I spent yesterday with the national postal operator. They want a wall-mounted six-axis handling arm for their small sorting halls, to lift mail pouches off hanging rails. People do this now, and their shoulders suffer. The tender covers 800 arms a year, and each line below needs proof or a declared deviation.

- Payload is 5 kg at the tool face, tool included. The wrist centre must reach at least 800 mm from the first axis.
- With full load it must make a half-turn about the first axis in 1.5 s, and return to a point within ±0.1 mm.
- The wrist, and the 150 mm of arm behind its centre, must pass between rails 140 mm apart.
- It bolts to an upright beam face 320 mm wide and 220 mm high, with four M12 bolts on 244 by 164 mm. Everything that hangs there may weigh 55 kg, tool included.
- The tool face is ISO 9409-1-31.5-4-M5. On it goes their standard collision sensor, 64 mm across, with four M4 on a 58 mm circle. We also supply a plain holder that slides into the stiff sleeve on each pouch.
- Two 4 mm air lines and one 8-pole signal line must reach the forearm without hanging outside.
- Their control cabinet stays: 200 V AC, 1,000 W for each arm.
- If the power fails, the load must stay up. When it returns, the arm must know its position without a homing run.
- To ISO 10218-1, solid stops on the first three axes must bring the loaded arm to rest from full speed.
- The halls are full of paper dust and are cleaned with spray: IP54, 5 to 40 °C, two shifts a day.

They will bolt the arms up themselves, and their own mechanics will look after them.

**Design reasoning**

**An arm that hangs on its side**

On a wall the first axis lies level, so it carries the weight of everything that reaches out sideways. In a floor arm it carries none. That is the first load case.

If 800 mm were the full stretch, the elbow would be straight exactly where the work is. I take 88 mm from axis 1 to axis 2, a 400 mm upper arm, and a forearm of 405 mm that sits 40 mm above axis 3. Full reach is 88 + 400 + √(405² + 40²) = 895 mm, and at 800 mm the elbow is still bent by about 55°.

My estimated masses are 8.5 kg for the upper arm, 3.6 for the elbow, 3.8 for the forearm, 1.3 for the wrist and 5 at the tool. Stretched level, axis 2 sees 8.5 × 0.20 + 3.6 × 0.42 + 3.8 × 0.61 + 1.3 × 0.83 + 5 × 1.02 = 11.7 kg m, or 115 N m. Axis 1 adds the 88 mm offset and the turret's own weight, and comes near 140 N m. Axis 3 sees about 44 N m and axis 5 about 11.

An upper arm on one side of the joints would be simpler, but each reducer's bearing would then take all the tilt, and the cables would have to get past the drive. I use forks. The right side drives, and the left side runs on a ball bearing round a hollow journal that passes the cables. At the shoulder the two bearings stand about 130 mm apart, so 115 N m of tilt becomes about 0.9 kN on each.

**Six drives in narrow places**

All six reducers are strain wave units, because backlash would use up the ±0.1 mm. Each motor has a spring-applied brake and a multi-turn encoder, and one lithium cell in the base keeps the turn counts alive.

Axis 1 has to pass 13 lines. A motor on its centreline would block them, so the reducer is hollow, with a 29 mm tube through it. The 600 W motor stands beside it and drives by a 22:34 belt. That gives 1.91 × 34/22 × 80 × 0.7 = 165 N m, which I rate at 150, with a peak of 304.

Axis 2 has about 90 mm between the reducer's back and the end of the journal. Even a 400 W housed motor is 125 mm long behind its flange. I build a cartridge instead: a 750 W frameless kit in a turned housing, with brake and encoder on its back. It gives 2.39 × 80 × 0.75 = 143 N m, rated 140. Axis 6 has the same problem and gets a 90 W cartridge. A picked shim sets the end play in both.

Motor 3 won't fit in line with its reducer, since the fork is 114 mm wide inside. It lies across the upper arm's box, 247.5 mm back from the elbow, where it also loads axis 2 less. Motor 5 lies across the forearm, 112.5 mm behind the wrist. At 95 mm long, it sets the width of the fork. Motor 4 sits in the elbow beside a hollow reducer.

The ratings are 63 N m on axis 3, 16 on axes 4 and 5, and 9 on axis 6. Axis 1 at 300°/s turns its motor at 50 × 80 × 34/22 = 6,180 rpm, under its 6,500.

The harness hangs in a slack loop in the base, so that it can twist through ±170°. It then runs through the hollow joints, and motor 6's two lines go once round axis 5 like a clock spring. Air and signal end on top of the forearm.

**Stops**

A steel dog on the turret meets a lug behind the base's neck just past 170°. At 87 mm from the axis, the drive's 304 N m is 3.5 kN. At the −170° end the arm's weight pushes the same way and makes it (304 + 136)/0.087 = 5.1 kN. The finger is 9 by 8 mm and bends at about 5.8 kN, before the lug breaks, whose root then sees about 5,800 × 11/750 = 85 MPa. The same dog stops the upper arm going forward, and two urethane buffers stop it going back. On axis 3 an 8 mm hardened pin runs in a groove 44 mm from the axis. The drive's peak and the arm's weight put (137 + 44)/0.044 = 4.1 kN on it, about 8 mm outside its seat. That bends it with 4,100 × 8/50 = 656 MPa, hence the hardened pin.

**Pieces for 800 a year**

The large links are A356 sand castings, treated to T6 and then milled. Iron would weigh 2.7 times as much for the same walls and break the 55 kg limit. Machining such hollow shapes from solid would turn most of the metal to chips, and steel dies for this many cored shapes are hard to justify at this volume. Walls are 4.5 to 6 mm over most of their area, draft is mostly 1 to 2°, and machined faces carry 1.5 to 2.5 mm of stock.

The upper arm is two castings, joined 20 mm left of centre by four M6 and two dowels. It has to close over two journals that stick out past its inner faces. The price is a seam in the main load path.

Flat pieces are laser-cut: the covers of base and turret, the connector plate, the motor plates and the dog. The bulkhead and the left cheek of the wrist are milled from 6061 plate. The domed covers are moulded in ABS. Foam 1.5 mm thick, squeezed to 1 mm, seals every cover but the one under the base, which gets liquid gasket like the joints between castings. A 20 mm steel plate, 280 by 200 mm, takes the beam's bolt pattern to the foot.

At the tool, a turned disc takes the ISO flange to the sensor, and a cranked finger of 6061 carries the pouch. Two M6 eyebolts stand on the elbow; their rating for hoisting 46 kg is still to be proved.

**Putting it together, and getting back in**

The turret gets reducer 1 and cartridge 2 on the bench, then goes onto the base and is bolted from below. Motor 1 follows from below with its belt. The elbow goes into the right half of the upper arm, this half goes onto the shoulder from the right, and the left half closes both forks. The forearm arrives complete with wrist, bulkhead and motor 4.

Motor plates slide 2 mm each way to tension the belts, and each pulley has one flange, so a belt slips on from the open side. Belts 3 and 5 are reached by taking off a side cover. Belts 1 and 4 run round the harness, so its lines must be unplugged and drawn out of them first. The backup cell comes out through its own lid with the power on and a stop button pressed, so that the motors are dead. Motors 1 and 2 are the bad ones. Motor 1 and its belt come out through the foot, so the arm has to leave the wall, and motor 2 comes out only after the upper arm and reducer 2. Whether the buyer's mechanics accept that is an open question.

**Against the tender**

The model below doesn't yet have the yielding stops that this list calls for, and can't be released without them.

- Payload: met by calculation on axes 2 to 6, with the arm held still. The tightest is axis 1, near 140 N m against 150, and on estimated masses that isn't proof. The parts must be weighed, and if they are heavier, drive 1 must grow.
- Reach: met, 895 mm.
- Half-turn in 1.5 s: to be tested. It needs 5.6 rad/s² and 240°/s. With about 11 kg m² at full stretch that is 60 N m on top of the weight, about 200 of the 304 N m peak before the rotors' share. Heating over a shift decides. Slowing axis 1 would miss this line, so if it overheats it needs a larger motor or reducer.
- ±0.1 mm: to be tested, above all with the upper arm's seam.
- 140 mm between rails: met with axis 4 at 0° or 180°, 119 mm over the fork's covers. Rolled by 45°, the fork's corners stand more than 140 mm apart and don't pass.
- Beam: met, 280 by 200 mm on the given bolts.
- Mass: 46.4 kg by estimate, at most 51.4 with a pouch, under 55. To be weighed.
- Tool face and sensor pattern: met, four M5 on 31.5 mm and four M4 on 58. The finger is 22 by 12 mm; to show that it fits, I need the sleeve's size. How well a pouch stays on the plain finger in a hard stop is to be tested. A half-turn at 1.1 m pulls it outward at 4.2² × 1.1 = 19 m/s², twice its weight, and three times as the arm swings past straight down. So in such a turn the controller must hold the finger parallel to axis 1, where neither swing nor weight pulls along it, and the wrist within 0.6 m of that axis. Axis 5 then bears (4.2² × 0.6 + 9.8) × 5 × 0.21 = 21 N m, under its peak of 29. The tender has no such 0.6 m limit, so the buyer must agree to it first.
- Air and signal inside the arm: met, two 4 mm tubes and 8 poles.
- Supply: 200 V met. The motors' ratings add up to 2,040 W but never run together at full load, so the average is to be measured. A half-turn upward at full stretch peaks near 200 × 4.2/0.7 = 1,200 W, over the 1,000. The buyer must say whether the cabinet bears such peaks, suits these motors and encoders, and can keep the limits below; if not, the drives must change, or a changed cabinet must be declared as a deviation, since theirs is to stay.
- Power failure: met by calculation. The brakes hold 235, 256, 154, 28, 31 and 16 N m at axes 1 to 6, all above the weight. On axes 1, 3, 4 and 5 this relies on a whole belt. If one tears or is taken off, the arm drops, so the manual must say when each belt is changed, and have the arm propped before anyone works under it or loosens a belt. Position is kept by the cell.
- Stops from full speed: missed. At 300°/s the stretched arm carries about 150 J, which would need 26 mm of travel at 5.8 kN, or 35 mm where the weight pushes on, and the finger is only 18 mm long. The dog's finger holds the drive's peak torque, and at one end the arm's weight as well, though its edges then yield. The dog's screws and the axis 3 pin's cast seat aren't calculated yet. The dog bends in a crash and is replaced. The stops of axes 2 and 3 have still less room to give, and miss it too. This deviation must be declared. All three axes need stops that crush over a longer stroke, worked out with the drive pushing and the energy of its spinning parts added; this may cost some travel.
- IP54, and 5 to 40 °C over two shifts: to be tested. The life of belts, harness and reducers must be worked out before release.

Some limits fall to the controller. Axis 5 stays within ±120° with this tool on, and axis 2 within 145° when axis 1 is past 90°. With the forearm rolled over and folded, hoses in the air outlets would touch the upper arm before the stop, so axis 3 must halt sooner there. In a crash beyond the drive's torque, the rolled forearm can still reach the upper arm, which the new stop on axis 3 must prevent. The reducers of axes 2, 3, 5 and 6 are built to order, which makes them slow spares.

design.py (build123d, millimetres) builds the pieces and their assembly, and ends with product, the parts list, where each made piece names the folder of its shop programs. Its other words: bodies: what moves as one, the first standing still; joins: how the copies of a body hold; joints: a tree, each at 0 in the pose drawn; couples: gears, screws, belts and cables; cables: drawn only; order: each copy with the way it comes from, and how far; show: about six seconds of the product at work; stands: false if it is held, hung or bolted down; mounted: what a wall, door or bench holds; yearly: how many are made in a year; spec: the ratings, loads, sizes and flows of such a product; drives: what moves each axis; tools: tool points with their payload; tolerances: datums, sizes and fits that matter, by piece. Part 1 of 5:

FILE: design.py
"""Six-axis handling arm, 5 kg, long version, bolted to an upright wall plate.

Each link is drawn in its own frame: X forward or along the link, Y to the left, Z up, as if the arm stood on its foot.
In the three forks the right side drives and the left side carries the cables.
"""

import functools
import math
from bisect import bisect
from collections import namedtuple
from itertools import accumulate

from build123d import *


# ---------------------------------------------------------------- axes and pose
SHOULDER_X, SHOULDER_Z = 88, 330
ARM_LENGTH, ELBOW_RISE, WRIST_X, FLANGE_X = 400, 40, 405, 80
POSE = {1: 0, 2: -57.5, 3: 60, 4: 0, 5: 80, 6: 0}
TRAVEL = {1: (-170, 170), 2: (-65, 150), 3: (-220, 70), 4: (-190, 190), 5: (-145, 145), 6: (-360, 360)}

STOCK = 2.5  # on cast faces that are machined
DRAFT, COVER_DRAFT = math.tan(math.radians(1.5)), math.tan(math.radians(2))
LEAD_IN = 0.5
EDGE_BREAK = 0.4  # on the cut edges that a hand meets
SLIP, WIDE_SLIP, CLOSE = 0.03, 0.05, 0.02  # a pilot's clearance, off the shaft: to 100 mm, above, and where it centres a wave generator
PIN_TIGHT, SHAFT_TIGHT = 0.02, 0.005  # of a dowel or spigot in its hole, and of a motor's shaft in its bearings
PIN_PLAY = 0.2  # of a pin that only clocks what a pilot centres
FLOAT = 0.5  # between a support bearing's inner ring and its shoulder
GASKET, FOAM = 1, 1.5  # the gap under a cover, and the closed-cell foam that is squeezed into it
REBATE, COLLAR = 3.5, {3: 5.6, 4: 7}  # what sets that gap: a rebate under sheet covers, a collar at each screw of moulded ones
PITCH = {2: 0.4, 2.5: 0.45, 3: 0.5, 4: 0.7, 5: 0.8, 6: 1, 8: 1, 10: 1.5, 12: 1}  # M8 and M12 are fine threads, for fittings
CLEAR = {2: 2.4, 2.5: 2.9, 3: 3.4, 4: 4.5, 5: 5.5, 6: 6.6, 10: 11, 12: 13.5}
COARSE = {3: 3.6, 4: 4.8, 5: 5.8}  # ISO 273 coarse, in moulded covers and thick plate


def piloted(d):
    return d - (SLIP if d <= 100 else WIDE_SLIP)


def polar(r, angle, at=(0, 0)):
    return at[0] + r * math.cos(math.radians(angle)), at[1] + r * math.sin(math.radians(angle))


def ring(d, count, first=0, at=(0, 0)):
    return [polar(d / 2, first + 360 * k / count, at) for k in range(count)]


def corners(dx, dy, at=(0, 0)):
    return [(at[0] + sx * dx, at[1] + sy * dy) for sx, sy in ((-1, -1), (1, -1), (1, 1), (-1, 1))]


def grown(circles, by):
    return [(x, y, r + by) for x, y, r in circles]


def pairs(*points):
    """Each point and its mirror image across the first axis."""
    return [(x, s * y) for x, y in points for s in ((1, -1) if y else (1,))]


def flipped(points):
    """The same points, seen from the opposite side."""
    return [(x, -y, *rest) for x, y, *rest in points]


def rect(x0, x1, y0, y1, r):
    """A rounded rectangle as an outline: the circles (x, y, r) that it is laid round."""
    return [(x0 + r, y0 + r, r), (x1 - r, y0 + r, r), (x1 - r, y1 - r, r), (x0 + r, y1 - r, r)]


# ---------------------------------------------------------------- drives
# Axes 1, 3, 4 and 5 have housed servomotors, with shafts and sockets to order. Axes 2 and 6 have no room for one: their motors are built from frameless kits.
# square AC servomotor: flange, across its corners, pilot, bolt circle, screw, flange thickness, shaft, end screw, the ends of stator, brake and encoder, and whether its sockets face its rear end
Motor = namedtuple("Motor", "side across pilot pcd screw ear shaft shaft_length end_screw stator brake encoder brake_d encoder_d end_sockets")
MOTOR_400 = Motor(60, 76, 50, 70, 5, 5, 14, 14.5, 5, 72, 103, 125, 52, 46, True)
MOTOR_600 = MOTOR_400._replace(shaft_length=30, stator=87, brake=118, encoder=140, end_sockets=False)
MOTOR_100 = Motor(40, 53, 30, 45, 3, 5, 8, 10.5, 3, 50, 76, 95, 34, 32, False)
MOTOR_100_SHORT = MOTOR_100._replace(shaft_length=8.5, end_sockets=True)
PILOT_HEIGHT = 2.5

# hollow hat-type strain wave unit, measured from the face of its circular spline; a pin stands on each ring of screws
Hat = namedtuple("Hat", "d outer_pcd inner_d inner_pcd screw pitch_r flange seat length lid_d shaft bore stub pin")
HAT_32 = Hat(142, 132, 112, 100, 5, 40.6, 12, 27, 44, 104, 45, 36, 20, 4)
HAT_17 = Hat(80, 74, 62, 54, 3, 21.6, 9, 22, 32.5, 58, 25, 19, 30, 3)
HAT_OUTER_SCREWS, HAT_INNER_SCREWS = 12, 16

# Cup-type strain wave unit, measured back from its output face. Each is built to order round a catalogue gear set, without the wide mounting flange.
# Those of axes 2, 3 and 6 have the full-length cup; that of axis 5 has the short one, and the lower torque that goes with it.
# hub: the thickness of the output flange; recess: where a motor's spigot sits; pin: its size, and its angles on the housing and on the output
Cup = namedtuple("Cup", "d length step pcd screw angles out_d out_pcd out_screw out_angles out_depth pilot pilot_height pitch_r hub recess pin pin_angles")
CUP_32 = Cup(112, 57, 6, 102, 5, [90 * k + a for k in range(4) for a in (-20, 0, 20)], 78, 62, 6, range(0, 360, 36), 15, 40, 6, 40.6, 18.5, 86, 4, (45, 18))
CUP_25 = Cup(85, 46, 5, 77, 4, range(15, 360, 30), 58, 46, 5, range(0, 360, 45), 12, 30, 5, 31.8, 15, 0, 3, (0, 22.5))
CUP_17 = Cup(62, 24, 5, 56, 3, [s * a for s in (1, -1) for a in (60, 80, 100, 120)], 42, 33, 4, range(0, 360, 45), 9, 20, 3.5, 21.6, 12.4, 0, 2, (140, 22.5))
CUP_14 = Cup(55, 31.5, 4, 49, 3, [s * a for s in (1, -1) for a in (51, 77, 103, 129)], 38, 32, 2.5, [22.5 + 45 * k for k in range(8)], 8, 16, 2, 17.8, 10.5, 38, 3, (0, 180))
SPIGOT, CUP_END = 1.5, 2  # from a unit's back: to the end of the motor's spigot, and to the mouth of the cup

Bearing = namedtuple("Bearing", "name bore d width tight")
BEARING_2, BEARING_3, BEARING_5 = Bearing(6820, 100, 125, 13, 0.06), Bearing(6910, 50, 72, 12, 0.04), Bearing(6805, 25, 37, 7, 0.02)

# A built-in motor is one cartridge: stator bonded in a cup, rotor bonded on a shaft, the adapter as its front shield, and brake and encoder on its back.
Kit = namedtuple("Kit", "d bore length stack rotor_bore")
Ring = namedtuple("Ring", "d length pcd screw screw_length")
# housing: its diameter, flange, end wall and rear chamfer; shaft: the wave generator's end, its screw, and the brake's end; lead: the hole for the windings' leads, its radius and angle
Cartridge = namedtuple("Cartridge", "unit kit brake encoder front rear seal d flange end_wall chamfer adapter nose end_screw tail lead")
CARTRIDGE_2 = Cartridge(CUP_32, Kit(85, 56, 39, 26, 30), Ring(71, 19, 62, 4, 20), Ring(36, 17, 29, 3, 20), Bearing(6903, 17, 30, 7, 0.01), Bearing(6802, 15, 24, 5, -CLOSE), (17, 28, 5),
                        91, 3, 6.5, 6, 5, 14, 5, 12, (7, 33, 166))
CARTRIDGE_6 = Cartridge(CUP_14, Kit(35, 20, 28, 20, 10), Ring(30, 14, 25, 2, 16), Ring(24, 10, 19, 2, 12), Bearing(688, 8, 16, 5, 0.01), Bearing(686, 6, 13, 5, -CLOSE), (8, 15, 3),
                        38, 2.5, 5, 1, 4, 6, 3, 5, (3.4, 14, 90))
END_TURN_GAP, CARTRIDGE_GAP = 0.5, 1  # beside the potted windings, and round the housing in its link
# The wave generator thrusts both ways: forward onto the adapter's shoulder, and rearward through the rear bearing and a shim onto the brake. The shim is picked to give the end play.
SHIM_ROOM, SHIM_RIM, END_PLAY = 1, 1.5, 0.05

# toothed belt: pitch, width, teeth of belt, motor pulley and reducer pulley, and the pulley's width, bore depth and web
Belt = namedtuple("Belt", "pitch width teeth small large face bore_depth web")
BELT_1, BELT_3 = Belt(5, 20, 48, 22, 34, 23, 18, 2), Belt(5, 9, 123, 24, 24, 12, 8, 1.5)
BELT_4, BELT_5 = Belt(3, 6, 60, 24, 36, 7.5, 4.5, 1.3), Belt(3, 6, 105, 30, 30, 7.5, 4.5, 1.3)
PLATE_1, PLATE_3, PLATE_4, PLATE_5 = 8, 5, 5, 3  # motor plates
TENSION = 2  # a motor plate slides so far each way
SLOT_WASHERS = {1: (15, 1.2), 3: (10, 1), 4: (9, 0.8), 5: (7, 0.5)}  # by axis, ISO 10673: they bridge the plate's slots
# cable tie on a screw-down mount: screw, bundle, and from the screw to the tie's middle, across and up
Tie = namedtuple("Tie", "screw bundle across up")
TIE_BASE, TIE_TURRET, TIE_ELBOW, TIE_FORK, TIE_FOOT = Tie(4, 26, 27, 10), Tie(3, 26, 26, 5), Tie(4, 21, 8, 18), Tie(3, 9.5, 8, 8), 2
# Inside the arm each line is a bunch of loose, fine-stranded ETFE cores in a braided sleeve, which twists far more freely than a jacketed cable.
# Power: three phases and earth of 0.75 mm2 on axes 1 to 3 and of 0.5 mm2 on axes 4 to 6, and a brake pair of 0.25 mm2.
POWER_D, ENCODER_D, TUBE_D = {1: 6, 2: 6, 3: 6, 4: 4.5, 5: 4.5, 6: 4.5}, 3.5, 4
MARK, MARK_DEPTH = 3, 1.5  # Two notches face each other across each seam; with the axis at zero, a gauge blade enters both.


def centres(belt):
    free = belt.pitch * (belt.teeth - (belt.small + belt.large) / 2)
    step = belt.pitch * (belt.large - belt.small) / math.tau
    return round((free + math.sqrt(free**2 - 8 * step**2)) / 4, 1)


def housing_bolts(unit):
    return [polar(unit.pcd / 2, a) for a in unit.angles]


def housing_pin(unit):
    return [polar(unit.pcd / 2, unit.pin_angles[0])]


def output_pin(unit, at=(0, 0)):
    return [polar(unit.out_pcd / 2, unit.pin_angles[1], at)]


def behind_output(c):
    """From a reducer's output face back to the seat of its cartridge."""
    return c.unit.length + c.adapter + c.flange


def cartridge_levels(c):
    """Heights over a cartridge's seat: the reducer's back, the adapter's hub, both ends of the stack, the housing's floor, the rear bearing's back, and the ends of housing, brake and encoder."""
    turns, floor = (c.kit.length - c.kit.stack) / 2, -c.kit.length - 2 * END_TURN_GAP
    stack, end = -END_TURN_GAP - turns, floor - c.end_wall
    return Levels(c.flange + c.adapter, stack + 3, stack, stack - c.kit.stack, floor, end + SHIM_ROOM, end, end - c.brake.length, end - c.brake.length - c.encoder.length)


Levels = namedtuple("Levels", "top hub stack stack_end floor rear end brake encoder")


def output_bolts(unit, at=(0, 0)):
    return [polar(unit.out_pcd / 2, a, at) for a in unit.out_angles]


def inner_bolts(unit, at=(0, 0)):
    return ring(unit.inner_pcd, HAT_INNER_SCREWS, 180 / HAT_INNER_SCREWS, at)


def outer_bolts(unit):
    return ring(unit.outer_pcd, HAT_OUTER_SCREWS, 180 / HAT_OUTER_SCREWS)


# ---------------------------------------------------------------- base
FOOT, FOOT_HEIGHT, FOOT_SEAT, FOOT_EDGE = 190, 18, 16.5, 4
FOOT_BOLTS, FOOT_PINS = corners(80, 80), [(60, 87), (60, -87)]
BASE_R, NECK_R, BASE_TOP, BASE_WALL = 93, 79, 200, 4.5
BASE_SHOULDER = (158, 180)  # the body narrows to the neck between these heights
BOX_X, BOX_HALF, BOX_TOP = -105, 66, 186
# The stop lug's flanks spread as the dog's finger stands at each end of axis 1. Its top falls toward the neck, so that the finger meets it low, and its foot flares.
LUG = [(-99, -5.5, 3), (-85, -3.5, 3), (-85, 3.5, 3), (-99, 5.5, 3)]
LUG_TOP, LUG_ROOT, LUG_FLARE = 218, 202, 9
LUG_FALL, LUG_WEB = 14, rect(-92, -76, -10, 10, 1)
DECK_TOP, DECK_UNDER, DECK_BORE, MARK_1 = 196, 186, 80, 45
# Motor 1 hangs on two solid blocks, which lead its heat into the deck. Each is an arc: its radius, half width and height, and the angles of its middle and of its screws.
BLOCK_1_R, BLOCK_1_HALF, BLOCK_1_HEIGHT, BLOCK_1_ANGLES, BLOCK_1_BOLTS, BLOCK_1_TAPS = 61.5, 6.5, 33, (68, -68), (-8, 8), (-24, 24)
EARTH_SCREW_AT = polar(BLOCK_1_R, 205)
PANEL = rect(-61, 61, 10, 181, 6)
PANEL_SEAT = [(-64.6, 1, 1), (64.6, 1, 1), (58.1, 181.6, 4), (-58.1, 181.6, 4)]
PANEL_THICK = 3
PANEL_WINDOW = rect(-48.5, 48.5, 22.5, 168.5, 6.5)
PANEL_SCREWS = [(y, z) for y in (-56, 0, 56) for z in (15, 95.5, 176) if y or z != 95.5]
BOTTOM_SCREWS = ring(186, 4, 45)
BOTTOM_COVER = [c for k, p in enumerate(BOTTOM_SCREWS) for c in ((*p, 9), (0, 0, 90))]
BOTTOM_THICK, BOTTOM_RECESS = 3, 3.5
BASE_TIE_POST, BASE_TIE_AT = 50, (22, 55)
WALL_PLATE, WALL_CORNER = (280, 200, 20), 2
WALL_HEIGHT = WALL_PLATE[1] / 2  # heights count from the lower edge of the wall plate
WALL_BOLTS = corners(122, 82)

# ---------------------------------------------------------------- turret
TURRET_FOOT = BASE_TOP + 1
TURRET_SEAT = DECK_TOP + HAT_32.seat
TURRET_WALL = 5.5
# rows: height, rear, front, half width, fullness
TURRET_ROWS = [(TURRET_FOOT - STOCK, -79, 79, 79, 2), (229, -79, 79, 79, 2), (241, -78, 79, 74, 2.1), (251, -70, 82, 60, 2.6), (262, -54, 88, 53, 3.3), (285, -17, 104, 50, 4), (308, 22, 118, 48, 4), (326, 52, 124, 43, 4)]
BARREL_R, BARREL_END, BARREL_STEP, BARREL_WALL = 61, 55, 45, 5.5
SLANT_ANGLE, SLANT_AT = 32, (-33, 0, 277)
SLANT_COVER = [(-30, -20, 12), (-12, -30, 12), (32, -32, 10), (32, 32, 10), (-12, 30, 12), (-30, 20, 12)]
SLANT_WINDOW = [(-22, -14, 9), (-9, -22, 9), (22, -22, 9), (22, 22, 9), (-9, 22, 9), (-22, 14, 9)]
SLANT_SCREWS = pairs((-36, 23), (0, 37.5), (35, 35))
_half_seat = [(48.7, 0.5, 1), (47.3, 54.5, 1), (36.6, 54.5, 1), (33.3, 45.1, -2), *grown(SLANT_COVER[4:], 1.1)]
SLANT_SEAT = [*_half_seat, *flipped(_half_seat[::-1])]  # the face under the cover and the bumpers
SLANT_THICK = 3
PAD_X, PAD_FACE, PAD_SCREWS = -80, rect(-16, 16, 226, 242, 1), [(-8, 234), (8, 234)]  # two plugged holes for a hose bracket
# A steel dog, sunk in the turret's front, meets the base's lug just past 170 degrees. It holds the drive's peak torque; in a crash it bends before the lug breaks, and is changed.
# It leans as the upper arm does at its forward stop, and is that stop too. Its sizes count along the arm, from axis 2.
DOG_ANGLE, DOG_SEAT, DOG_THICK, DOG_PAD = 151, 62.4, 8, 3
DOG_BAR, DOG_HALF, DOG_END, DOG_FINGER, DOG_SCREWS = (72, 92), 16.5, 110, 4.5, pairs((77.5, 8))
BUMPERS, BUMPER_D, BUMPER_HEIGHT = pairs((42, 49.5)), 12, 16  # on the slant, they stop the upper arm at -68 degrees

# ---------------------------------------------------------------- upper arm
CHEEK_IN, CHEEK_OUT, CHEEK_FLOOR, CHEEK_PARTING, RIM = 57, 86, 63, 61.5, 5.5
SHOULDER_R, ARM_R = 72, 53
ARM = [(0, 0, SHOULDER_R), (82, -ARM_R - 100, -100), (ARM_LENGTH, 0, ARM_R), (82, ARM_R + 100, -100)]
ARM_BOX, ARM_FLARE, ARM_SPLIT = (80, 203), 36, 20
ARM_BOLTS, ARM_PINS = pairs((91, 41), (192, 41)), [(85.5, 0), (197.5, 0)]
ARM_BOLT_SEAT = 61.5
ARM_COVER_SCREWS = pairs(polar(SHOULDER_R - RIM, 145), polar(SHOULDER_R - RIM, 72), *((x, ARM_R - RIM) for x in (112, 232, 345)), (ARM_LENGTH + ARM_R - RIM, 0))
ARM_COVER_HEIGHT, ARM_COVER_WALL, ARM_COVER_INSET = 10.5, 2.5, 1.3
J2_FACE, J3_FACE, J3_WALL, J3_SCREW_SEAT = 79, 70, 79, 74.5  # the reducers' output faces
J2_SEAT, J2_RING = J2_FACE - behind_output(CARTRIDGE_2), 12
JOURNAL_START = CHEEK_IN + 1
MOTOR_3_X, MOTOR_3_FACE = ARM_LENGTH - centres(BELT_3), 73.5
MOTOR_3_SCREWS = corners(20, 39, (MOTOR_3_X, 0))
ARM_CABLE_HOLE, ARM_CABLE_WAY, WRIST_CABLE_WAY = (123, 0), 40, 18
CLAMPS, CLAMP_SEAT, CLAMP_SPAN = (180, 300), 69, 25
CLAMP_SCREWS = pairs(*((x, CLAMP_SPAN) for x in CLAMPS))
# A hardened pin in the elbow housing runs in a groove in the cable side, and meets a hard buffer past each end of axis 3: on the folding side soon, before the forearm reaches the upper arm.
STOP_R, STOP_ANGLE, STOP_PIN, STOP_GROOVE, STOP_OVERRUN = 44, -46, (8, 28), (10, 7), (2, 0.5)

# ---------------------------------------------------------------- elbow housing
ELBOW_HALF, ELBOW_REAR, ELBOW_FRONT, ELBOW_CORNER, ELBOW_WALL = 55, -50, 56, 16, 5
# rows: x, bottom, top, half width
ELBOW_ROWS = [(ELBOW_REAR - STOCK, -47, 89, 53), (0, -49, 93, 54.4), (30, -46.5, 92, 53.7), (ELBOW_FRONT + STOCK, -42, 89.5, 52.9)]
ELBOW_BOSS_R, ELBOW_BOSS_END, STOP_PIN_SEAT = 48, 17, 52.5
# rows: radius, y; the boss of the stop pin ends in a cone, clear of motor 4's plate
STOP_BOSS = [(0, 30), (4.5, 30), (8, 37), (8, 70), (0, 70)]
ELBOW_REAR_SCREWS = [(y, z) for y in (-43.5, 43.5) for z in (-37.5, 79.5)]
ELBOW_FRONT_SCREWS = [(y, z) for y in (-43.5, 43.5) for z in (-32.5, 80)]
EYES, EYE_SEAT = [(28, 39), (28, -39)], 90.5
# rows: depth, bottom, top, half width, corner
ELBOW_COVER_ROWS = [(0, -47, 89, 53, 16), (14, -46.4, 84, 52.5, 16), (26, -45.6, 75, 51.8, 16), (35, -44, 63, 50.2, 16), (41, -40.5, 47, 46.5, 15), (44, -34, 30, 40, 14)]
ELBOW_COVER = rect(-ELBOW_COVER_ROWS[0][3], ELBOW_COVER_ROWS[0][3], *ELBOW_COVER_ROWS[0][1:3], ELBOW_COVER_ROWS[0][4])
BULKHEAD = rect(-52.8, 52.8, -42, 89.5, ELBOW_CORNER)
REGISTER, REGISTER_DEPTH = rect(-49.5, 49.5, -38.5, 86, 31.5), 3
BULKHEAD_FRONT = 66
BULKHEAD_REAR = ELBOW_FRONT - REGISTER_DEPTH
J4_FACE = BULKHEAD_FRONT - 2
MOTOR_4_AT = (8, ELBOW_RISE - math.sqrt(centres(BELT_4) ** 2 - 8**2))
SPACER_4, SPACER_4_AT = 20, (-5, -30)
BLOCK_4_AT, BLOCK_4_SIZE, BLOCK_4_BOLTS, BLOCK_4_TAPS = (35, 2), (13, 44), (-5.5, 5.5), (-16, 16)  # it leads motor 4's heat into the bulkhead
ELBOW_TIE_POST, ELBOW_TIE_AT = 35, (36, 33)

# ---------------------------------------------------------------- forearm and wrist
FOREARM_REAR, FOREARM_WALL = BULKHEAD_FRONT + 1, 4.5
FOREARM_SEAT, MARK_4 = J4_FACE + HAT_17.seat, 43.5
# rows: x, half width, half height, fullness
FOREARM_ROWS = [(FOREARM_REAR - STOCK, 45.5, 45, 2), (100, 45.5, 45, 2), (125, 46, 46, 2.3), (160, 46.5, 47.5, 2.8), (215, 47, 48, 3.6), (266, 47, 48, 5)]
FORK_START, FORK_ROOT, FORK_IN, FORK_OUT, FORK_R = 250, 325, 31.5, 48, 39
FORK_TAPER = [(318, 51, 100), (WRIST_X, 0, FORK_R), (318, -51, 100)]
FORK = [(FORK_START + 10, -39, 10), *FORK_TAPER, (FORK_START + 10, 39, 10)]
FORK_COVER = [(FORK_START + 18, -31, 18), *FORK_TAPER, (FORK_START + 18, 31, 18)]
FORK_COVER_SCREWS = pairs((254.5, 20), (338, 43), polar(35.3, 55, (WRIST_X, 0)))
FORK_COVER_HEIGHT, FORK_COVER_WALL, FORK_COVER_INSET = 10.5, 2, 0.4
FORK_BOLTS, FORK_PINS = pairs((261, 38), (315, 38)), [(278, 42), (298, -42)]
FORK_TIE_AT = (324, 22.5)
J5_FACE, MOTOR_5_FACE = 43.5, 45
MOTOR_5_X = WRIST_X - centres(BELT_5)
MOTOR_5_SCREWS = corners(14, 27.5, (MOTOR_5_X, 0))
FITTING_TOP, AIR_OUTLETS, USER_OUTLET = 49.5, [(208, 12), (208, -12)], (228, 0)
AIR_OUTLET_HEIGHT, AIR_OUTLET_DEPTH = 8, 11  # they stand low, and pass the upper arm when the folded forearm rolls over
FITTING_PAD, FITTING_ROOT, FITTING_SLOPE = rect(194, 242, -25, 25, 10), 43, 0.2
WRIST_R, WRIST_HALF, NOSE_R, NOSE_END = 36, 30, 30.5, 70
J6_SEAT = NOSE_END - behind_output(CARTRIDGE_6)
WRIST_LID, WRIST_LID_Z, WRIST_LID_THICK = rect(-20, 32, -22, 22, 6), 36.5, 2
WRIST_LID_BOSSES, WRIST_LID_TOP = (rect(-20, -9, -14, 14, 5), [(19, -12, 10), (26, -16, 6), (26, 16, 6), (19, 12, 10)]), 4
WRIST_LID_SCREWS, WRIST_WINDOW = pairs((-15.5, 8), (26, 15.5)), rect(-9, 21, -7, 15, 6)
WRIST_WINDOW_FLOOR, WRIST_SOCKETS_AT, WRIST_SOCKETS_SCREW, WRIST_EARTH_AT = 25, (-1.5, 0.5), (11, 0.5), (16, 8)
# ISO 9409-1-31.5-4-M5
FLANGE_D, FLANGE_RECESS, FLANGE_PCD, FLANGE_PIN = 40, (20, 6), 31.5, (5, 7)

# ---------------------------------------------------------------- the faces that the links are machined from; heights count outward
TOP, BOTTOM = Plane.XY, Plane((0, 0, 0), (1, 0, 0), (0, 0, -1))
RIGHT, LEFT = Plane.XZ, Plane((0, 0, 0), (1, 0, 0), (0, 1, 0))
FRONT, REAR = Plane.YZ, Plane((0, 0, 0), (0, -1, 0), (-1, 0, 0))
BARREL_RIGHT, BARREL_LEFT = (Plane((SHOULDER_X, 0, SHOULDER_Z), p.x_dir, p.z_dir) for p in (RIGHT, LEFT))
SLANT = Plane(SLANT_AT, Vector(1, 0, 0).rotate(Axis.Y, -SLANT_ANGLE), Vector(0, 0, 1).rotate(Axis.Y, -SLANT_ANGLE))
_along_arm, _off_dog = (Vector(0, 0, 1).rotate(Axis.Y, DOG_ANGLE + turn) for turn in (0, -90))
DOG = Plane(Vector(SHOULDER_X, 0, SHOULDER_Z) - _off_dog * DOG_SEAT, _along_arm, _off_dog)
ALONG = Plane((0, 0, 0), (0, 0, 1), (1, 0, 0))  # a shaft on its side
ORIGIN = [(0, 0)]


# ================================================================ shapes that the pieces share
def spans(circles, inset=0):
    """The straight runs of an outline that is laid anticlockwise round circles (x, y, r); r below 0 is a hollow bend."""
    runs = []
    for (ax, ay, ar), (bx, by, br) in zip(circles, circles[1:] + circles[:1]):
        way = math.degrees(math.atan2(by - ay, bx - ax) - math.acos((ar - br) / math.hypot(bx - ax, by - ay)))
        runs.append((polar(ar - inset, way, (ax, ay)), polar(br - inset, way, (bx, by)), way))
    return runs


def outline(circles, inset=0):
    """That outline as a face."""
    if len(circles) == 1:
        return Face(Wire.make_circle(circles[0][2] - inset, Plane((*circles[0][:2], 0))))
    runs, edges = spans(circles, inset), []
    for (start, end, way), (after, _, next_way), (x, y, r) in zip(runs, runs[1:] + runs[:1], circles[1:] + circles[:1]):
        turn = (next_way - way) % 360 if r > 0 else -((way - next_way) % 360)
        edges += [Edge.make_line(start, end), Edge.make_three_point_arc(end, polar(r - inset, way + turn / 2, (x, y)), after)]
    return Face(Wire(edges))


def prism(circles, low, high, plane=TOP, inset=0):
    return Solid.extrude(plane.offset(low) * outline(circles, inset), plane.z_dir * (high - low))


def drafted(circles, start, end, plane=TOP, slope=DRAFT, inset=0):
    """A prism that narrows from start to end."""
    return Solid.make_loft([plane.offset(z) * outline(circles, inset + slope * abs(z - start)).outer_wire() for z in (start, end)], ruled=True)


def parted(circles, half, plane=TOP, slope=DRAFT):
    """A prism that narrows both ways from a parting plane."""
    return Solid.make_loft([plane.offset(z) * outline(circles, slope * abs(z)).outer_wire() for z in (-half, 0, half)], ruled=True)


def spun(profile, plane=TOP, at=(0, 0)):
    """A profile of points (r, z), turned about the plane's normal; a third number rounds that corner."""
    face = Face(Wire.make_polygon([(r, 0, z) for r, z, *_ in profile]))
    for r, z, bend in (p for p in profile if len(p) == 3):
        face = face.fillet_2d(bend, face.vertices().sort_by_distance((r, 0, z))[:1])
    return plane.location * Pos(*at) * Solid.revolve(face, 360, Axis.Z)


def rod(d, low, high, plane=TOP, at=(0, 0)):
    return plane.location * Pos(*at, low) * Solid.make_cylinder(d / 2, high - low)


def creases(shape):
    """The edges at which two faces meet in a hollow."""
    def hollow(edge):
        spot = edge.position_at(0.5)
        normals = [face.normal_at(spot) for face in shape.faces() if any(edge.is_same(e) for e in face.edges())]
        return len(normals) == 2 and normals[0].get_angle(normals[1]) > 12 and shape.is_inside(spot + (normals[0] - normals[1]).normalized() * 0.3)

    return shape.edges().filter_by(hollow)


def section(x, y0, y1, z0, z1, n, slope):
    """A sculpted link's outline across X: n is 2 for an ellipse, 6 for nearly square. Both halves lean in from z = 0 by the draft."""
    y, half, edges = (y0 + y1) / 2, (y1 - y0) / 2, []
    for high in (z1, z0):
        lean = min(slope * abs(high), 0.6 * half)
        turns = [k * math.pi / 400 for k in range(401)]
        rise = [abs(math.sin(t)) ** (2 / n) if 0 < k < 400 else 0 for k, t in enumerate(turns)]
        fine = [Vector(x, y + (half - lean * r) * math.copysign(abs(math.cos(t)) ** (2 / n), math.cos(t)), high * r) for t, r in zip(turns, rise)]
        run = [0, *accumulate((b - a).length for a, b in zip(fine, fine[1:]))]
        spots = [(bisect(run, s := run[-1] * k / 12) - 1, s) for k in range(1, 12)]
        points = [fine[0], *(fine[i] + (fine[i + 1] - fine[i]) * ((s - run[i]) / (run[i + 1] - run[i])) for i, s in spots), fine[-1]]
        ways = [Vector(0, -lean, way * high).normalized() * (run[-1] / 12) for way in (1, -1)]
        edges.append(Edge.make_spline(points, ways, parameters=list(range(13)), scale=False))
    return Wire(edges)


def even(rows, count=26):
    """Rows at even steps, on curves that pass through the given ones and never overshoot them."""
    steps = [math.hypot(b[0] - a[0], max(abs(v - u) for u, v in zip(a[1:4], b[1:4]))) for a, b in zip(rows, rows[1:])]
    rates = [[(v - u) / h for u, v in zip(a, b)] for a, b, h in zip(rows, rows[1:], steps)]
    slopes = [rates[0], *([2 * p * q / (p + q) if p * q > 0 else 0 for p, q in zip(a, b)] for a, b in zip(rates, rates[1:])), rates[-1]]
    out = []
    for i in range(count):
        s, k = i * sum(steps) / (count - 1), 0
        while k < len(steps) - 1 and s > steps[k]:
            s, k = s - steps[k], k + 1
        t, h = s / steps[k], steps[k]
        out.append([(1 + 2 * t) * (1 - t) ** 2 * a + t * (1 - t) ** 2 * h * p + t * t * (3 - 2 * t) * b + t * t * (t - 1) * h * q for a, b, p, q in zip(rows[k], rows[k + 1], slopes[k], slopes[k + 1])])
    return out


def sculpted(rows, wall=0.0, at=Plane.XY):
    """A smooth solid along X through rows (x, y0, y1, half height, n); with a wall, the room inside it."""
    def slope(k, i):
        a, b = rows[max(k - 1, 0)], rows[min(k + 1, len(rows) - 1)]
        return (b[i] - a[i]) / (b[0] - a[0])

    rows = [(r[0], *(r[i] + way * wall * math.hypot(1, slope(k, i)) for i, way in ((1, 1), (2, -1), (3, -1))), r[4]) for k, r in enumerate(rows)]
    return Solid.make_loft([at * section(x, y0, y1, -half, half, n, DRAFT) for x, y0, y1, half, n in even(rows)])


# Machined features. Heights are along the normal of the face that they are cut from.
Facing = namedtuple("Facing", "name level")
Bore = namedtuple("Bore", "name points d top floor cored fit", defaults=(0, False))
Spigot = namedtuple("Spigot", "name d top floor out_to fit", defaults=(False,))
Pocket = namedtuple("Pocket", "name outline top floor rim_only", defaults=(False,))
Drilled = namedtuple("Drilled", "name points d top floor")
Reamed = namedtuple("Reamed", "name points d top floor")
Sunk = namedtuple("Sunk", "name points screw top floor")
Tapped = namedtuple("Tapped", "name points screw top floor through", defaults=(False,))
BackFace = namedtuple("BackFace", "name points d level cutter")
Notch = namedtuple("Notch", "name start end top floor")
Arc = namedtuple("Arc", "name centre r angles width top floor")
# A face's outer edge, broken: it lies inset from an outline, and the chamfer mill's tip runs so far below it; all round, or only ahead of an x.
Broken = namedtuple("Broken", "name outline top inset tip ahead_of", defaults=(0, 1.5, None))
Mouths = namedtuple("Mouths", "name points d top")
BACK_FACE_WIDTH, SUNK_HEAD, DRILL_POINT, ABOVE = 6, 2.24, 0.3, 3


def zero_mark(inner, outer, angle, face, at=(0, 0)):
    return Notch("zero mark", polar(inner, angle, at), polar(outer, angle, at), face, face - MARK_DEPTH)


def pin_hole(points, unit, face, name="reducer pin"):
    """For the pin that clocks a reducer; the pin stands out by its own diameter."""
    return Drilled(name, points, unit.pin + PIN_PLAY, face, face - unit.pin - 0.5)


def pilot_depth(screw):
    """How far the tap drill goes on below a blind thread."""
    return math.ceil(4 * PITCH[screw]) / 2 + 0.5


def removed(cut, plane):
    """The solids that a machined feature takes away."""
    if isinstance(cut, Facing):
        return [prism(rect(-600, 600, -600, 600, 1), cut.level, cut.level + 40, plane)]
    if isinstance(cut, Pocket):
        return [prism(cut.outline, cut.floor, cut.top + ABOVE, plane)]
    if isinstance(cut, BackFace):
        return [rod(cut.d, cut.level - BACK_FACE_WIDTH, cut.level, plane, p) for p in cut.points]
    if isinstance(cut, Broken):
        low, inset = cut.top - cut.tip, cut.inset + EDGE_BREAK - cut.tip
        wedge = prism(cut.outline, low, cut.top + 0.1, plane, inset - 0.1).cut(drafted(cut.outline, low - 0.05, cut.top + 0.2, plane, 1, inset - 0.05))
        return (wedge if cut.ahead_of is None else wedge.cut(prism(rect(-600, cut.ahead_of, -600, 600, 1), low - 1, cut.top + 1, plane))).solids()
    top = cut.top + ABOVE
    if isinstance(cut, Mouths):
        r = cut.d / 2 + EDGE_BREAK
        return [spun([(0, top), (r, top), (r, cut.top), (r - 1, cut.top - 1), (0, cut.top - 1)], plane, p) for p in cut.points]
    if isinstance(cut, Notch):
        return [prism([(*p, MARK / 2) for p in (cut.start, cut.end)], cut.floor, top, plane)]
    if isinstance(cut, Arc):
        (first, last), half = cut.angles, cut.width / 2

        def side(r):
            return Edge.make_three_point_arc(*(polar(r, a, cut.centre) for a in (first, (first + last) / 2, last)))

        def end(a, way):
            return Edge.make_three_point_arc(*(polar(half, a + way * turn, polar(cut.r, a, cut.centre)) for turn in (0, 90, 180)))

        groove = Face(Wire([side(cut.r + half), end(last, 1), side(cut.r - half), end(first, -1)]))
        return [Solid.extrude(plane.offset(cut.floor) * groove, plane.z_dir * (top - cut.floor))]
    if isinstance(cut, Spigot):
        r = cut.d / 2
        tip = [(r - LEAD_IN, top), (r - LEAD_IN, cut.top), (r, cut.top - LEAD_IN)] if cut.fit else [(r, top)]
        return [spun([*tip, (r, cut.floor), (cut.out_to / 2, cut.floor), (cut.out_to / 2, top)], plane)]
    if isinstance(cut, Tapped):
        r, core, end = cut.screw / 2, (cut.screw - PITCH[cut.screw]) / 2, cut.floor - pilot_depth(cut.screw)
        side = [(r, top), (r, cut.floor)] + ([] if cut.through else [(core, cut.floor), (core, end)])
    elif isinstance(cut, Sunk):
        r, head = CLEAR[cut.screw] / 2, SUNK_HEAD * cut.screw / 2
        side = [(head, top), (head, cut.top), (r, cut.top - head + r), (r, cut.floor)]
    elif isinstance(cut, Reamed) or isinstance(cut, Bore) and cut.fit:
        r = cut.d / 2
        side = [(r + LEAD_IN, top), (r + LEAD_IN, cut.top), (r, cut.top - LEAD_IN), (r, cut.floor)]
        if isinstance(cut, Reamed):
            side += [(r - 0.1, cut.floor), (r - 0.1, cut.floor - 1)]
    else:
        side = [(cut.d / 2, top), (cut.d / 2, cut.floor)]
    tip = side[-1][1] - (DRILL_POINT * cut.d if isinstance(cut, Drilled) else 0)
    return [spun([(0, top), *side, (0, tip)], plane, p) for p in cut.points]


def machine(sides):
    """Cuts the features of each side from the part that is being built."""
    for plane, cuts in sides.values():
        for cut in cuts:
            add(removed(cut, plane), mode=Mode.SUBTRACT, clean=False)


# ================================================================ base
def stop_lug(lean):
    flared, (rear, _, r) = [(x, y + math.copysign(LUG_FLARE, y), r) for x, y, r in LUG], LUG[0]
    lug = Solid.make_loft([TOP.offset(z) * outline(circles, lean * (z - BOX_TOP)).outer_wire() for z, circles in ((BOX_TOP - 3, flared), (LUG_ROOT, LUG), (LUG_TOP + 1, LUG))], ruled=True)
    lug = lug.split(Plane((rear - r, 0, LUG_TOP), z_dir=Vector(0, 0, 1).rotate(Axis.Y, LUG_FALL)), Keep.BOTTOM)
    return lug.fillet(2, lug.faces().sort_by(Axis.Z)[-1].edges())


@functools.cache
def base_skin():
    lean = math.tan(math.radians(1))
    with BuildPart() as skin:
        with BuildSketch(Plane.XZ) as side:
            Polygon((0, -STOCK), (BASE_R, -STOCK), (BASE_R - lean * BASE_SHOULDER[0], BASE_SHOULDER[0]), (NECK_R + 0.4, BASE_SHOULDER[1]), (NECK_R, BASE_TOP + STOCK), (0, BASE_TOP + STOCK), align=None)
            fillet([v for v in side.vertices() if v.Y in BASE_SHOULDER], 25)
        revolve(axis=Axis.Z)
        box = drafted(rect(BOX_X - 5.5, -20, -BOX_HALF, BOX_HALF, 8), -STOCK, BOX_TOP, slope=lean)
        add(box.fillet(4, box.edges().group_by(Axis.Z)[-1]))
        fillet(creases(skin.part), 5)
        foot = drafted(rect(-FOOT / 2, FOOT / 2, -FOOT / 2, FOOT / 2, 15), -STOCK, FOOT_HEIGHT)
        add(foot.fillet(FOOT_EDGE, foot.edges().group_by(Axis.Z)[-1]))
        add([stop_lug(lean), drafted(LUG_WEB, BOX_TOP - 3, BASE_TOP - 1, slope=lean)])
    return skin.part


@functools.cache
def base_room():
    inner, deck = BASE_R - BASE_WALL - 2.7, DECK_UNDER - 2
    with BuildPart() as room:
        with BuildSketch(Plane.XZ) as side:
            Polygon((0, -30), (inner - 1, -30), (inner, -STOCK), (inner, BASE_SHOULDER[0] - 1), (NECK_R - BASE_WALL - 0.5, BASE_SHOULDER[1] - 1.5), (NECK_R - BASE_WALL - 3, deck),
                    (DECK_BORE / 2 - STOCK, deck), (DECK_BORE / 2 - STOCK - 1.2, BASE_TOP + 25), (0, BASE_TOP + 25), align=None)
            fillet([v for v in side.vertices() if BASE_SHOULDER[0] - 2 < v.Y <= deck and v.X > DECK_BORE / 2], 3)
        revolve(axis=Axis.Z)
        box = drafted(rect(BOX_X + 11, -40, 5 - BOX_HALF, BOX_HALF - 5, 6), 8, BOX_TOP - 5, slope=math.tan(math.radians(1)))
        add(box.fillet(2.5, [*box.edges().group_by(Axis.Z)[0], *box.edges().group_by(Axis.Z)[-1]]))
        add(prism(PANEL_WINDOW, -BOX_X - 14, -BOX_X + 8, REAR))
    return room.part


def on_blocks_1(angles):
    return [polar(BLOCK_1_R, middle + a) for middle in BLOCK_1_ANGLES for a in angles]


BASE_CUTS = {
    "foot": (BOTTOM, [
        Facing("mounting face", 0),
        Pocket("recess for the bottom cover", grown(BOTTOM_COVER, 0.5), 0, -BOTTOM_RECESS, True),
        Tapped("bottom cover screws", BOTTOM_SCREWS, 3, -BOTTOM_RECESS, -BOTTOM_RECESS - 6),
        Drilled("bolt holes", FOOT_BOLTS, CLEAR[10], 0, -FOOT_HEIGHT - 1),
        Reamed("locating holes", FOOT_PINS, 6 + SLIP, 0, -10),
        BackFace("bolt seats", ring(272, 4, 45), 63, -FOOT_SEAT, 63)]),
    "deck": (TOP, [
        Bore("top of the neck", ORIGIN, 2 * NECK_R + 3, BASE_TOP + STOCK, BASE_TOP, DECK_BORE - 2 * STOCK - 2),
        Bore("seat of reducer 1", ORIGIN, HAT_32.inner_d, BASE_TOP, DECK_TOP, DECK_BORE - 2 * STOCK - 2, True),
        Bore("opening", ORIGIN, DECK_BORE, DECK_TOP, DECK_UNDER - 3, DECK_BORE - 2 * STOCK - 2),
        BackFace("underside of the deck", ORIGIN, 138, DECK_UNDER, 76),
        Drilled("reducer screws", inner_bolts(HAT_32), CLEAR[5], DECK_TOP, DECK_UNDER - 1),
        pin_hole([(HAT_32.inner_pcd / 2, 0)], HAT_32, DECK_TOP),
        Tapped("motor blocks and earth", [*on_blocks_1(BLOCK_1_BOLTS), EARTH_SCREW_AT], 5, BASE_TOP, DECK_UNDER - 1, True),
        zero_mark(NECK_R - 3, NECK_R + 4, MARK_1, BASE_TOP),
        Broken("neck, up to the lug", [(0, 0, NECK_R)], BASE_TOP, ahead_of=1 - NECK_R)]),
    "rear": (REAR, [
        Facing("seat of the connector plate", -BOX_X),
        Broken("seat of the connector plate", PANEL_SEAT, -BOX_X),
        Pocket("rebate for the gasket", grown(PANEL_WINDOW, REBATE), -BOX_X, -BOX_X - GASKET, True),
        Tapped("connector plate screws", PANEL_SCREWS, 4, -BOX_X, -BOX_X - 6)]),
}


def make_base():
    with BuildPart() as part:
        add(base_skin())
        add(base_room(), mode=Mode.SUBTRACT)
        machine(BASE_CUTS)
    return part.part


# ================================================================ turret
UPRIGHT = Plane((0, 0, 0), (0, 0, 1), (0, 1, 0))
JOURNAL_2_END = JOURNAL_START + BEARING_2.width


@functools.cache
def turret_skin():
    journal = BEARING_2.bore / 2 + STOCK
    with BuildPart() as skin:
        add(sculpted(TURRET_ROWS, at=UPRIGHT))
        with BuildSketch(Plane.XZ) as side:
            Polygon((0, -BARREL_END - STOCK), (BARREL_R, -BARREL_END - STOCK), (BARREL_R + 1.2, 0), (BARREL_R + 0.2, BARREL_STEP), (journal + 1.6, BARREL_STEP + 2), (journal + 1, JOURNAL_START - 1),
                    (journal, JOURNAL_2_END + STOCK), (0, JOURNAL_2_END + STOCK), align=None)
            fillet([v for v in side.vertices() if v.Y == BARREL_STEP], 4)
        add(BARREL_LEFT.location * revolve(axis=Axis.Z, mode=Mode.PRIVATE))
        fillet(creases(skin.part).filter_by(GeomType.CIRCLE, reverse=True), 4)
        add(drafted(SLANT_COVER, -24, STOCK, SLANT, 0.1, -3.5))
        add(parted(rect(PAD_X - STOCK, -66, 225, 243, 5), 16, RIGHT))
        (x, y), r = BUMPERS[0], BUMPER_D / 2
        add(parted(rect(x - r - 2, x + r + 2, -15, STOCK - 0.3, 3), y + r, Plane(SLANT.origin, SLANT.x_dir, -SLANT.y_dir)))
    return skin.part


@functools.cache
def turret_room():
    bore, inner, step = CUP_32.d / 2 - STOCK, BARREL_R - BARREL_WALL, BARREL_STEP - 5
    shoulder, way = J2_RING - J2_SEAT, CARTRIDGE_2.d / 2 + CARTRIDGE_GAP - STOCK
    with BuildPart() as room:
        add(sculpted(TURRET_ROWS[2:], TURRET_WALL, UPRIGHT))
        add([rod(2 * BARREL_R, -90, shoulder + 1, BARREL_LEFT), rod(2 * BARREL_R, step - 1, 90, BARREL_LEFT), prism(rect(50, 90, -24, 24, 4), 235, 254)], mode=Mode.SUBTRACT)
        skirt = HAT_32.d / 2 - STOCK
        add(spun([(0, TURRET_FOOT - 30), (skirt, TURRET_FOOT - 30), (skirt, TURRET_SEAT - STOCK, 3), (55, TURRET_SEAT - STOCK), (55, 245, 5), (46, 250), (0, 250)]))
        add(spun([(0, -85), (bore - 1, -85), (bore, -BARREL_END - STOCK), (bore, -J2_SEAT - STOCK, 3), (way, -J2_SEAT - STOCK), (way, shoulder), (inner, shoulder, 3), (inner, step - 4, 4), (inner - 4, step, 4), (45, step + 2),
                  (45, JOURNAL_2_END + STOCK), (44, 100), (0, 100)], BARREL_LEFT))
        add(prism(SLANT_WINDOW, -20, STOCK + 2, SLANT))
    return room.part


TURRET_CUTS = {
    "skirt": (BOTTOM, [
        Facing("rim", -TURRET_FOOT),
        Broken("rim", [(0, 0, NECK_R)], -TURRET_FOOT, 1, 2.5),
        Bore("seat of reducer 1", ORIGIN, HAT_32.d, -TURRET_FOOT, -TURRET_SEAT, 108, True),
        Tapped("reducer screws", outer_bolts(HAT_32), 5, -TURRET_SEAT, -TURRET_SEAT - 11.5),
        pin_hole([(-HAT_32.outer_pcd / 2, 0)], HAT_32, -TURRET_SEAT),
        zero_mark(NECK_R - 3, NECK_R + 5, -MARK_1, -TURRET_FOOT)]),
    "drive side": (BARREL_RIGHT, [
        Bore("end of the barrel", ORIGIN, 2 * BARREL_R + 3, BARREL_END + STOCK, BARREL_END, 104),
        Bore("seat of reducer 2", ORIGIN, CUP_32.d, BARREL_END, J2_SEAT, 80, True),
        Bore("way for motor 2", ORIGIN, CARTRIDGE_2.d + 2 * CARTRIDGE_GAP, J2_SEAT, J2_SEAT - J2_RING - 1, 80),
        Tapped("reducer bolts", housing_bolts(CUP_32), 5, J2_SEAT, J2_SEAT - J2_RING - 1, True),
        pin_hole(housing_pin(CUP_32), CUP_32, J2_SEAT),
        zero_mark(BARREL_R - 2, BARREL_R + 4, 0, BARREL_END)]),
    "cable side": (BARREL_LEFT, [
        Bore("end of the journal", ORIGIN, 110, JOURNAL_2_END + STOCK, JOURNAL_2_END, 86),
        Spigot("journal of the 6820", piloted(BEARING_2.bore), JOURNAL_2_END, JOURNAL_START - FLOAT, 116, True)]),
    "slant": (SLANT, [
        Pocket("seat of the cover", grown(SLANT_COVER, 3), STOCK, 0, True),
        Pocket("rebate for the gasket", grown(SLANT_WINDOW, REBATE), 0, -GASKET, True),
        Tapped("cover screws", SLANT_SCREWS, 3, 0, -6),
        Pocket("seat of the bumpers", rect(BUMPERS[0][0] - 11, BUMPERS[0][0] + 11, -62, 62, 9), STOCK, 0),
        Tapped("bumpers", BUMPERS, 4, 0, -8),
        Broken("seat of cover and bumpers", SLANT_SEAT, 0)]),
    "dog": (DOG, [
        Pocket("seat of the dog", rect(DOG_BAR[0] - 0.2, DOG_BAR[1] + 12, -DOG_HALF - 0.2, DOG_HALF + 0.2, 5.5), 16, 0),
        Tapped("dog screws", DOG_SCREWS, 6, 0, -9.6)]),
    "rear": (REAR, [
        Pocket("bracket pad", rect(-20, 20, 222, 246, 9), -PAD_X + STOCK, -PAD_X),
        Broken("bracket pad", PAD_FACE, -PAD_X, tip=0.9),
        Tapped("bracket holes", PAD_SCREWS, 5, -PAD_X, -PAD_X - 8)]),
}


def make_turret():
    with BuildPart() as part:
        add(turret_skin())
        add(turret_room(), mode=Mode.SUBTRACT)
        machine(TURRET_CUTS)
    return part.part


# ================================================================ upper arm
ELBOW_AT = [(ARM_LENGTH, 0)]
SHOULDER_PAD, ELBOW_PAD = rect(-90, 69, -90, 90, 5), rect(ARM_LENGTH - 54, ARM_LENGTH + 70, -70, 70, 5)

def cheek(plane, split, pads):
    """One side of the upper arm as cast: the cheek with its rim and bosses, and its share of the box. pads: outline and height of what stands on the floor."""
    top, waist, start, root = CHEEK_OUT + STOCK, CHEEK_IN - ARM_FLARE, *ARM_BOX

    def box(height, grow=0):
        lean = 1.6 * (CHEEK_IN - height) / (CHEEK_IN - split)
        return plane.offset(height) * outline(rect(start - 1.6, root + 1.6 + grow, 0.4 - ARM_R, ARM_R - 0.4, 9), lean).outer_wire()

    flare = [box(waist + (ARM_FLARE + 4) * math.sin(a), (ARM_FLARE + 12) * (1 - math.cos(a))) for a in (math.radians(13.5 * k) for k in range(7))]
    edge = drafted(ARM, CHEEK_PARTING, CHEEK_IN, plane)
    with BuildPart() as hollow:
        add(drafted(ARM, top + 1, CHEEK_FLOOR, plane, 0.035, RIM))
        fillet(hollow.edges().group_by(Axis(plane.origin, plane.z_dir))[0], 3)
        add([drafted([(*p, 6.3)], CHEEK_FLOOR - 1, top + 2, plane, 0.03) for p in ARM_COVER_SCREWS], mode=Mode.SUBTRACT)
        for shape, height in pads:
            add(drafted(shape, CHEEK_FLOOR - 1, height, plane, 0.05), mode=Mode.SUBTRACT)
    with BuildPart() as part:
        add([drafted(ARM, CHEEK_PARTING, top, plane), edge.fillet(4, edge.edges().group_by(Axis(plane.origin, plane.z_dir))[0])])
        add([Solid.make_loft(flare), Solid.make_loft([box(split - STOCK), box(waist)], ruled=True)])
        add(hollow.part, mode=Mode.SUBTRACT)
        add(drafted(rect(start + 11, root - 11, 6.5 - ARM_R, ARM_R - 6.5, 28), split - STOCK - 1, CHEEK_IN, plane, 0.03), mode=Mode.SUBTRACT)
    return part.part


@functools.cache
def upper_arm_casting():
    pads = [(SHOULDER_PAD, CHEEK_OUT + 9), (ELBOW_PAD, J3_WALL + 1.5), *(([(x, z, 7.5), (x, 1.4 * z, 9)], MOTOR_3_FACE + 1.5) for x, z in MOTOR_3_SCREWS)]
    with BuildPart() as part:
        add(cheek(RIGHT, -ARM_SPLIT, pads))
    return part.part


def reducer_pockets():
    """The two rooms in the drive side that cores leave, with their prints."""
    rooms = ((0, CUP_32.d / 2, J2_FACE), (ARM_LENGTH, CUP_25.d / 2, J3_FACE))
    return [spun([(0, CHEEK_IN - 18), (r - 1, CHEEK_IN - 18), (r, CHEEK_IN), (r - 0.6, face - STOCK, 3), (0, face - STOCK)], RIGHT, (x, 0)) for x, r, face in rooms]


ARM_COVER_SEAT = [Facing("seat of the cover", CHEEK_OUT), Broken("seat of the cover", ARM, CHEEK_OUT, DRAFT * (CHEEK_OUT - CHEEK_PARTING)),
                  Tapped("cover screws", ARM_COVER_SCREWS, 4, CHEEK_OUT, CHEEK_OUT - 8)]
UPPER_ARM_CUTS = {
    "outside": (RIGHT, [
        *ARM_COVER_SEAT,
        Bore("room for the pulley", ELBOW_AT, 60, J3_WALL + 1.5, J3_WALL),
        Pocket("room for the belt", rect(ARM_LENGTH - 64, ARM_LENGTH, -24, 24, 9), J3_WALL + 1.5, J3_WALL),
        Bore("screw seats of axis 3", output_bolts(CUP_25, ELBOW_AT[0]), 9.5, J3_WALL, J3_SCREW_SEAT),
        Pocket("seat of the motor plate", rect(MOTOR_3_X - 31.5, MOTOR_3_X + 31.5, -46.3, 46.3, 6.5), MOTOR_3_FACE + 1.5, MOTOR_3_FACE, True),
        Pocket("window for motor 3", rect(MOTOR_3_X - 36, MOTOR_3_X + 34, -31.5, 31.5, 9), CHEEK_FLOOR, CHEEK_IN - 1),
        Tapped("motor plate screws", MOTOR_3_SCREWS, 5, MOTOR_3_FACE, MOTOR_3_FACE - 9.5)]),
    "inside": (LEFT, [
        Facing("joint face", ARM_SPLIT),
        Tapped("side bolts", ARM_BOLTS, 6, ARM_SPLIT, ARM_SPLIT - 15),
        Reamed("dowel holes", ARM_PINS, 5 - PIN_TIGHT, ARM_SPLIT, ARM_SPLIT - 9)]),
    "seats": (LEFT, [
        Bore("seat of reducer 2", ORIGIN, CUP_32.d + 4, -CHEEK_IN, -J2_FACE),
        Bore("seat of reducer 3", ELBOW_AT, CUP_25.d + 4, -CHEEK_IN, -J3_FACE),
        Bore("pilot of axis 2", ORIGIN, CUP_32.pilot, -J2_FACE, -CHEEK_OUT - 1, 0, True),
        Bore("pilot of axis 3", ELBOW_AT, CUP_25.pilot, -J3_FACE, -J3_WALL - 1, 0, True),
        Drilled("screws of axis 2", output_bolts(CUP_32), CLEAR[6], -J2_FACE, -CHEEK_OUT - 1),
        Drilled("screws of axis 3", output_bolts(CUP_25, ELBOW_AT[0]), CLEAR[5], -J3_FACE, -J3_WALL - 1),
        pin_hole(flipped(output_pin(CUP_32)), CUP_32, -J2_FACE, "pin of axis 2"),
        pin_hole(flipped(output_pin(CUP_25, ELBOW_AT[0])), CUP_25, -J3_FACE, "pin of axis 3"),
        zero_mark(BARREL_R, SHOULDER_R + 3, 90, -CHEEK_IN),
        zero_mark(ELBOW_BOSS_R, ARM_R + 3, -90, -CHEEK_IN, ELBOW_AT[0])]),
}


def make_upper_arm():
    with BuildPart() as part:
        add(upper_arm_casting())
        add(reducer_pockets(), mode=Mode.SUBTRACT)
        machine(UPPER_ARM_CUTS)
    return part.part


SEAT_2, SEAT_3 = JOURNAL_START + BEARING_2.width, JOURNAL_START + BEARING_3.width


@functools.cache
def arm_side_casting():
    pads = [(SHOULDER_PAD, SEAT_2 + 4), (ELBOW_PAD, SEAT_3 + 4), *(([(*p, 6.5)], CLAMP_SEAT + 1.5) for p in CLAMP_SCREWS)]
    with BuildPart() as part:
        add(cheek(LEFT, ARM_SPLIT, pads))
        for x, seated in ((0, BEARING_2), (ARM_LENGTH, BEARING_3)):
            add(parted([(x, 0, seated.d / 2 - 5.3)], 16, LEFT.offset(CHEEK_PARTING), -0.03), mode=Mode.SUBTRACT)
    return part.part


_past = math.degrees((STOP_PIN[0] + STOP_GROOVE[0]) / 2 / STOP_R)
STOP_ENDS = STOP_ANGLE - 90 - TRAVEL[3][1] - STOP_OVERRUN[1] - _past, STOP_ANGLE - 90 - TRAVEL[3][0] + STOP_OVERRUN[0] + _past
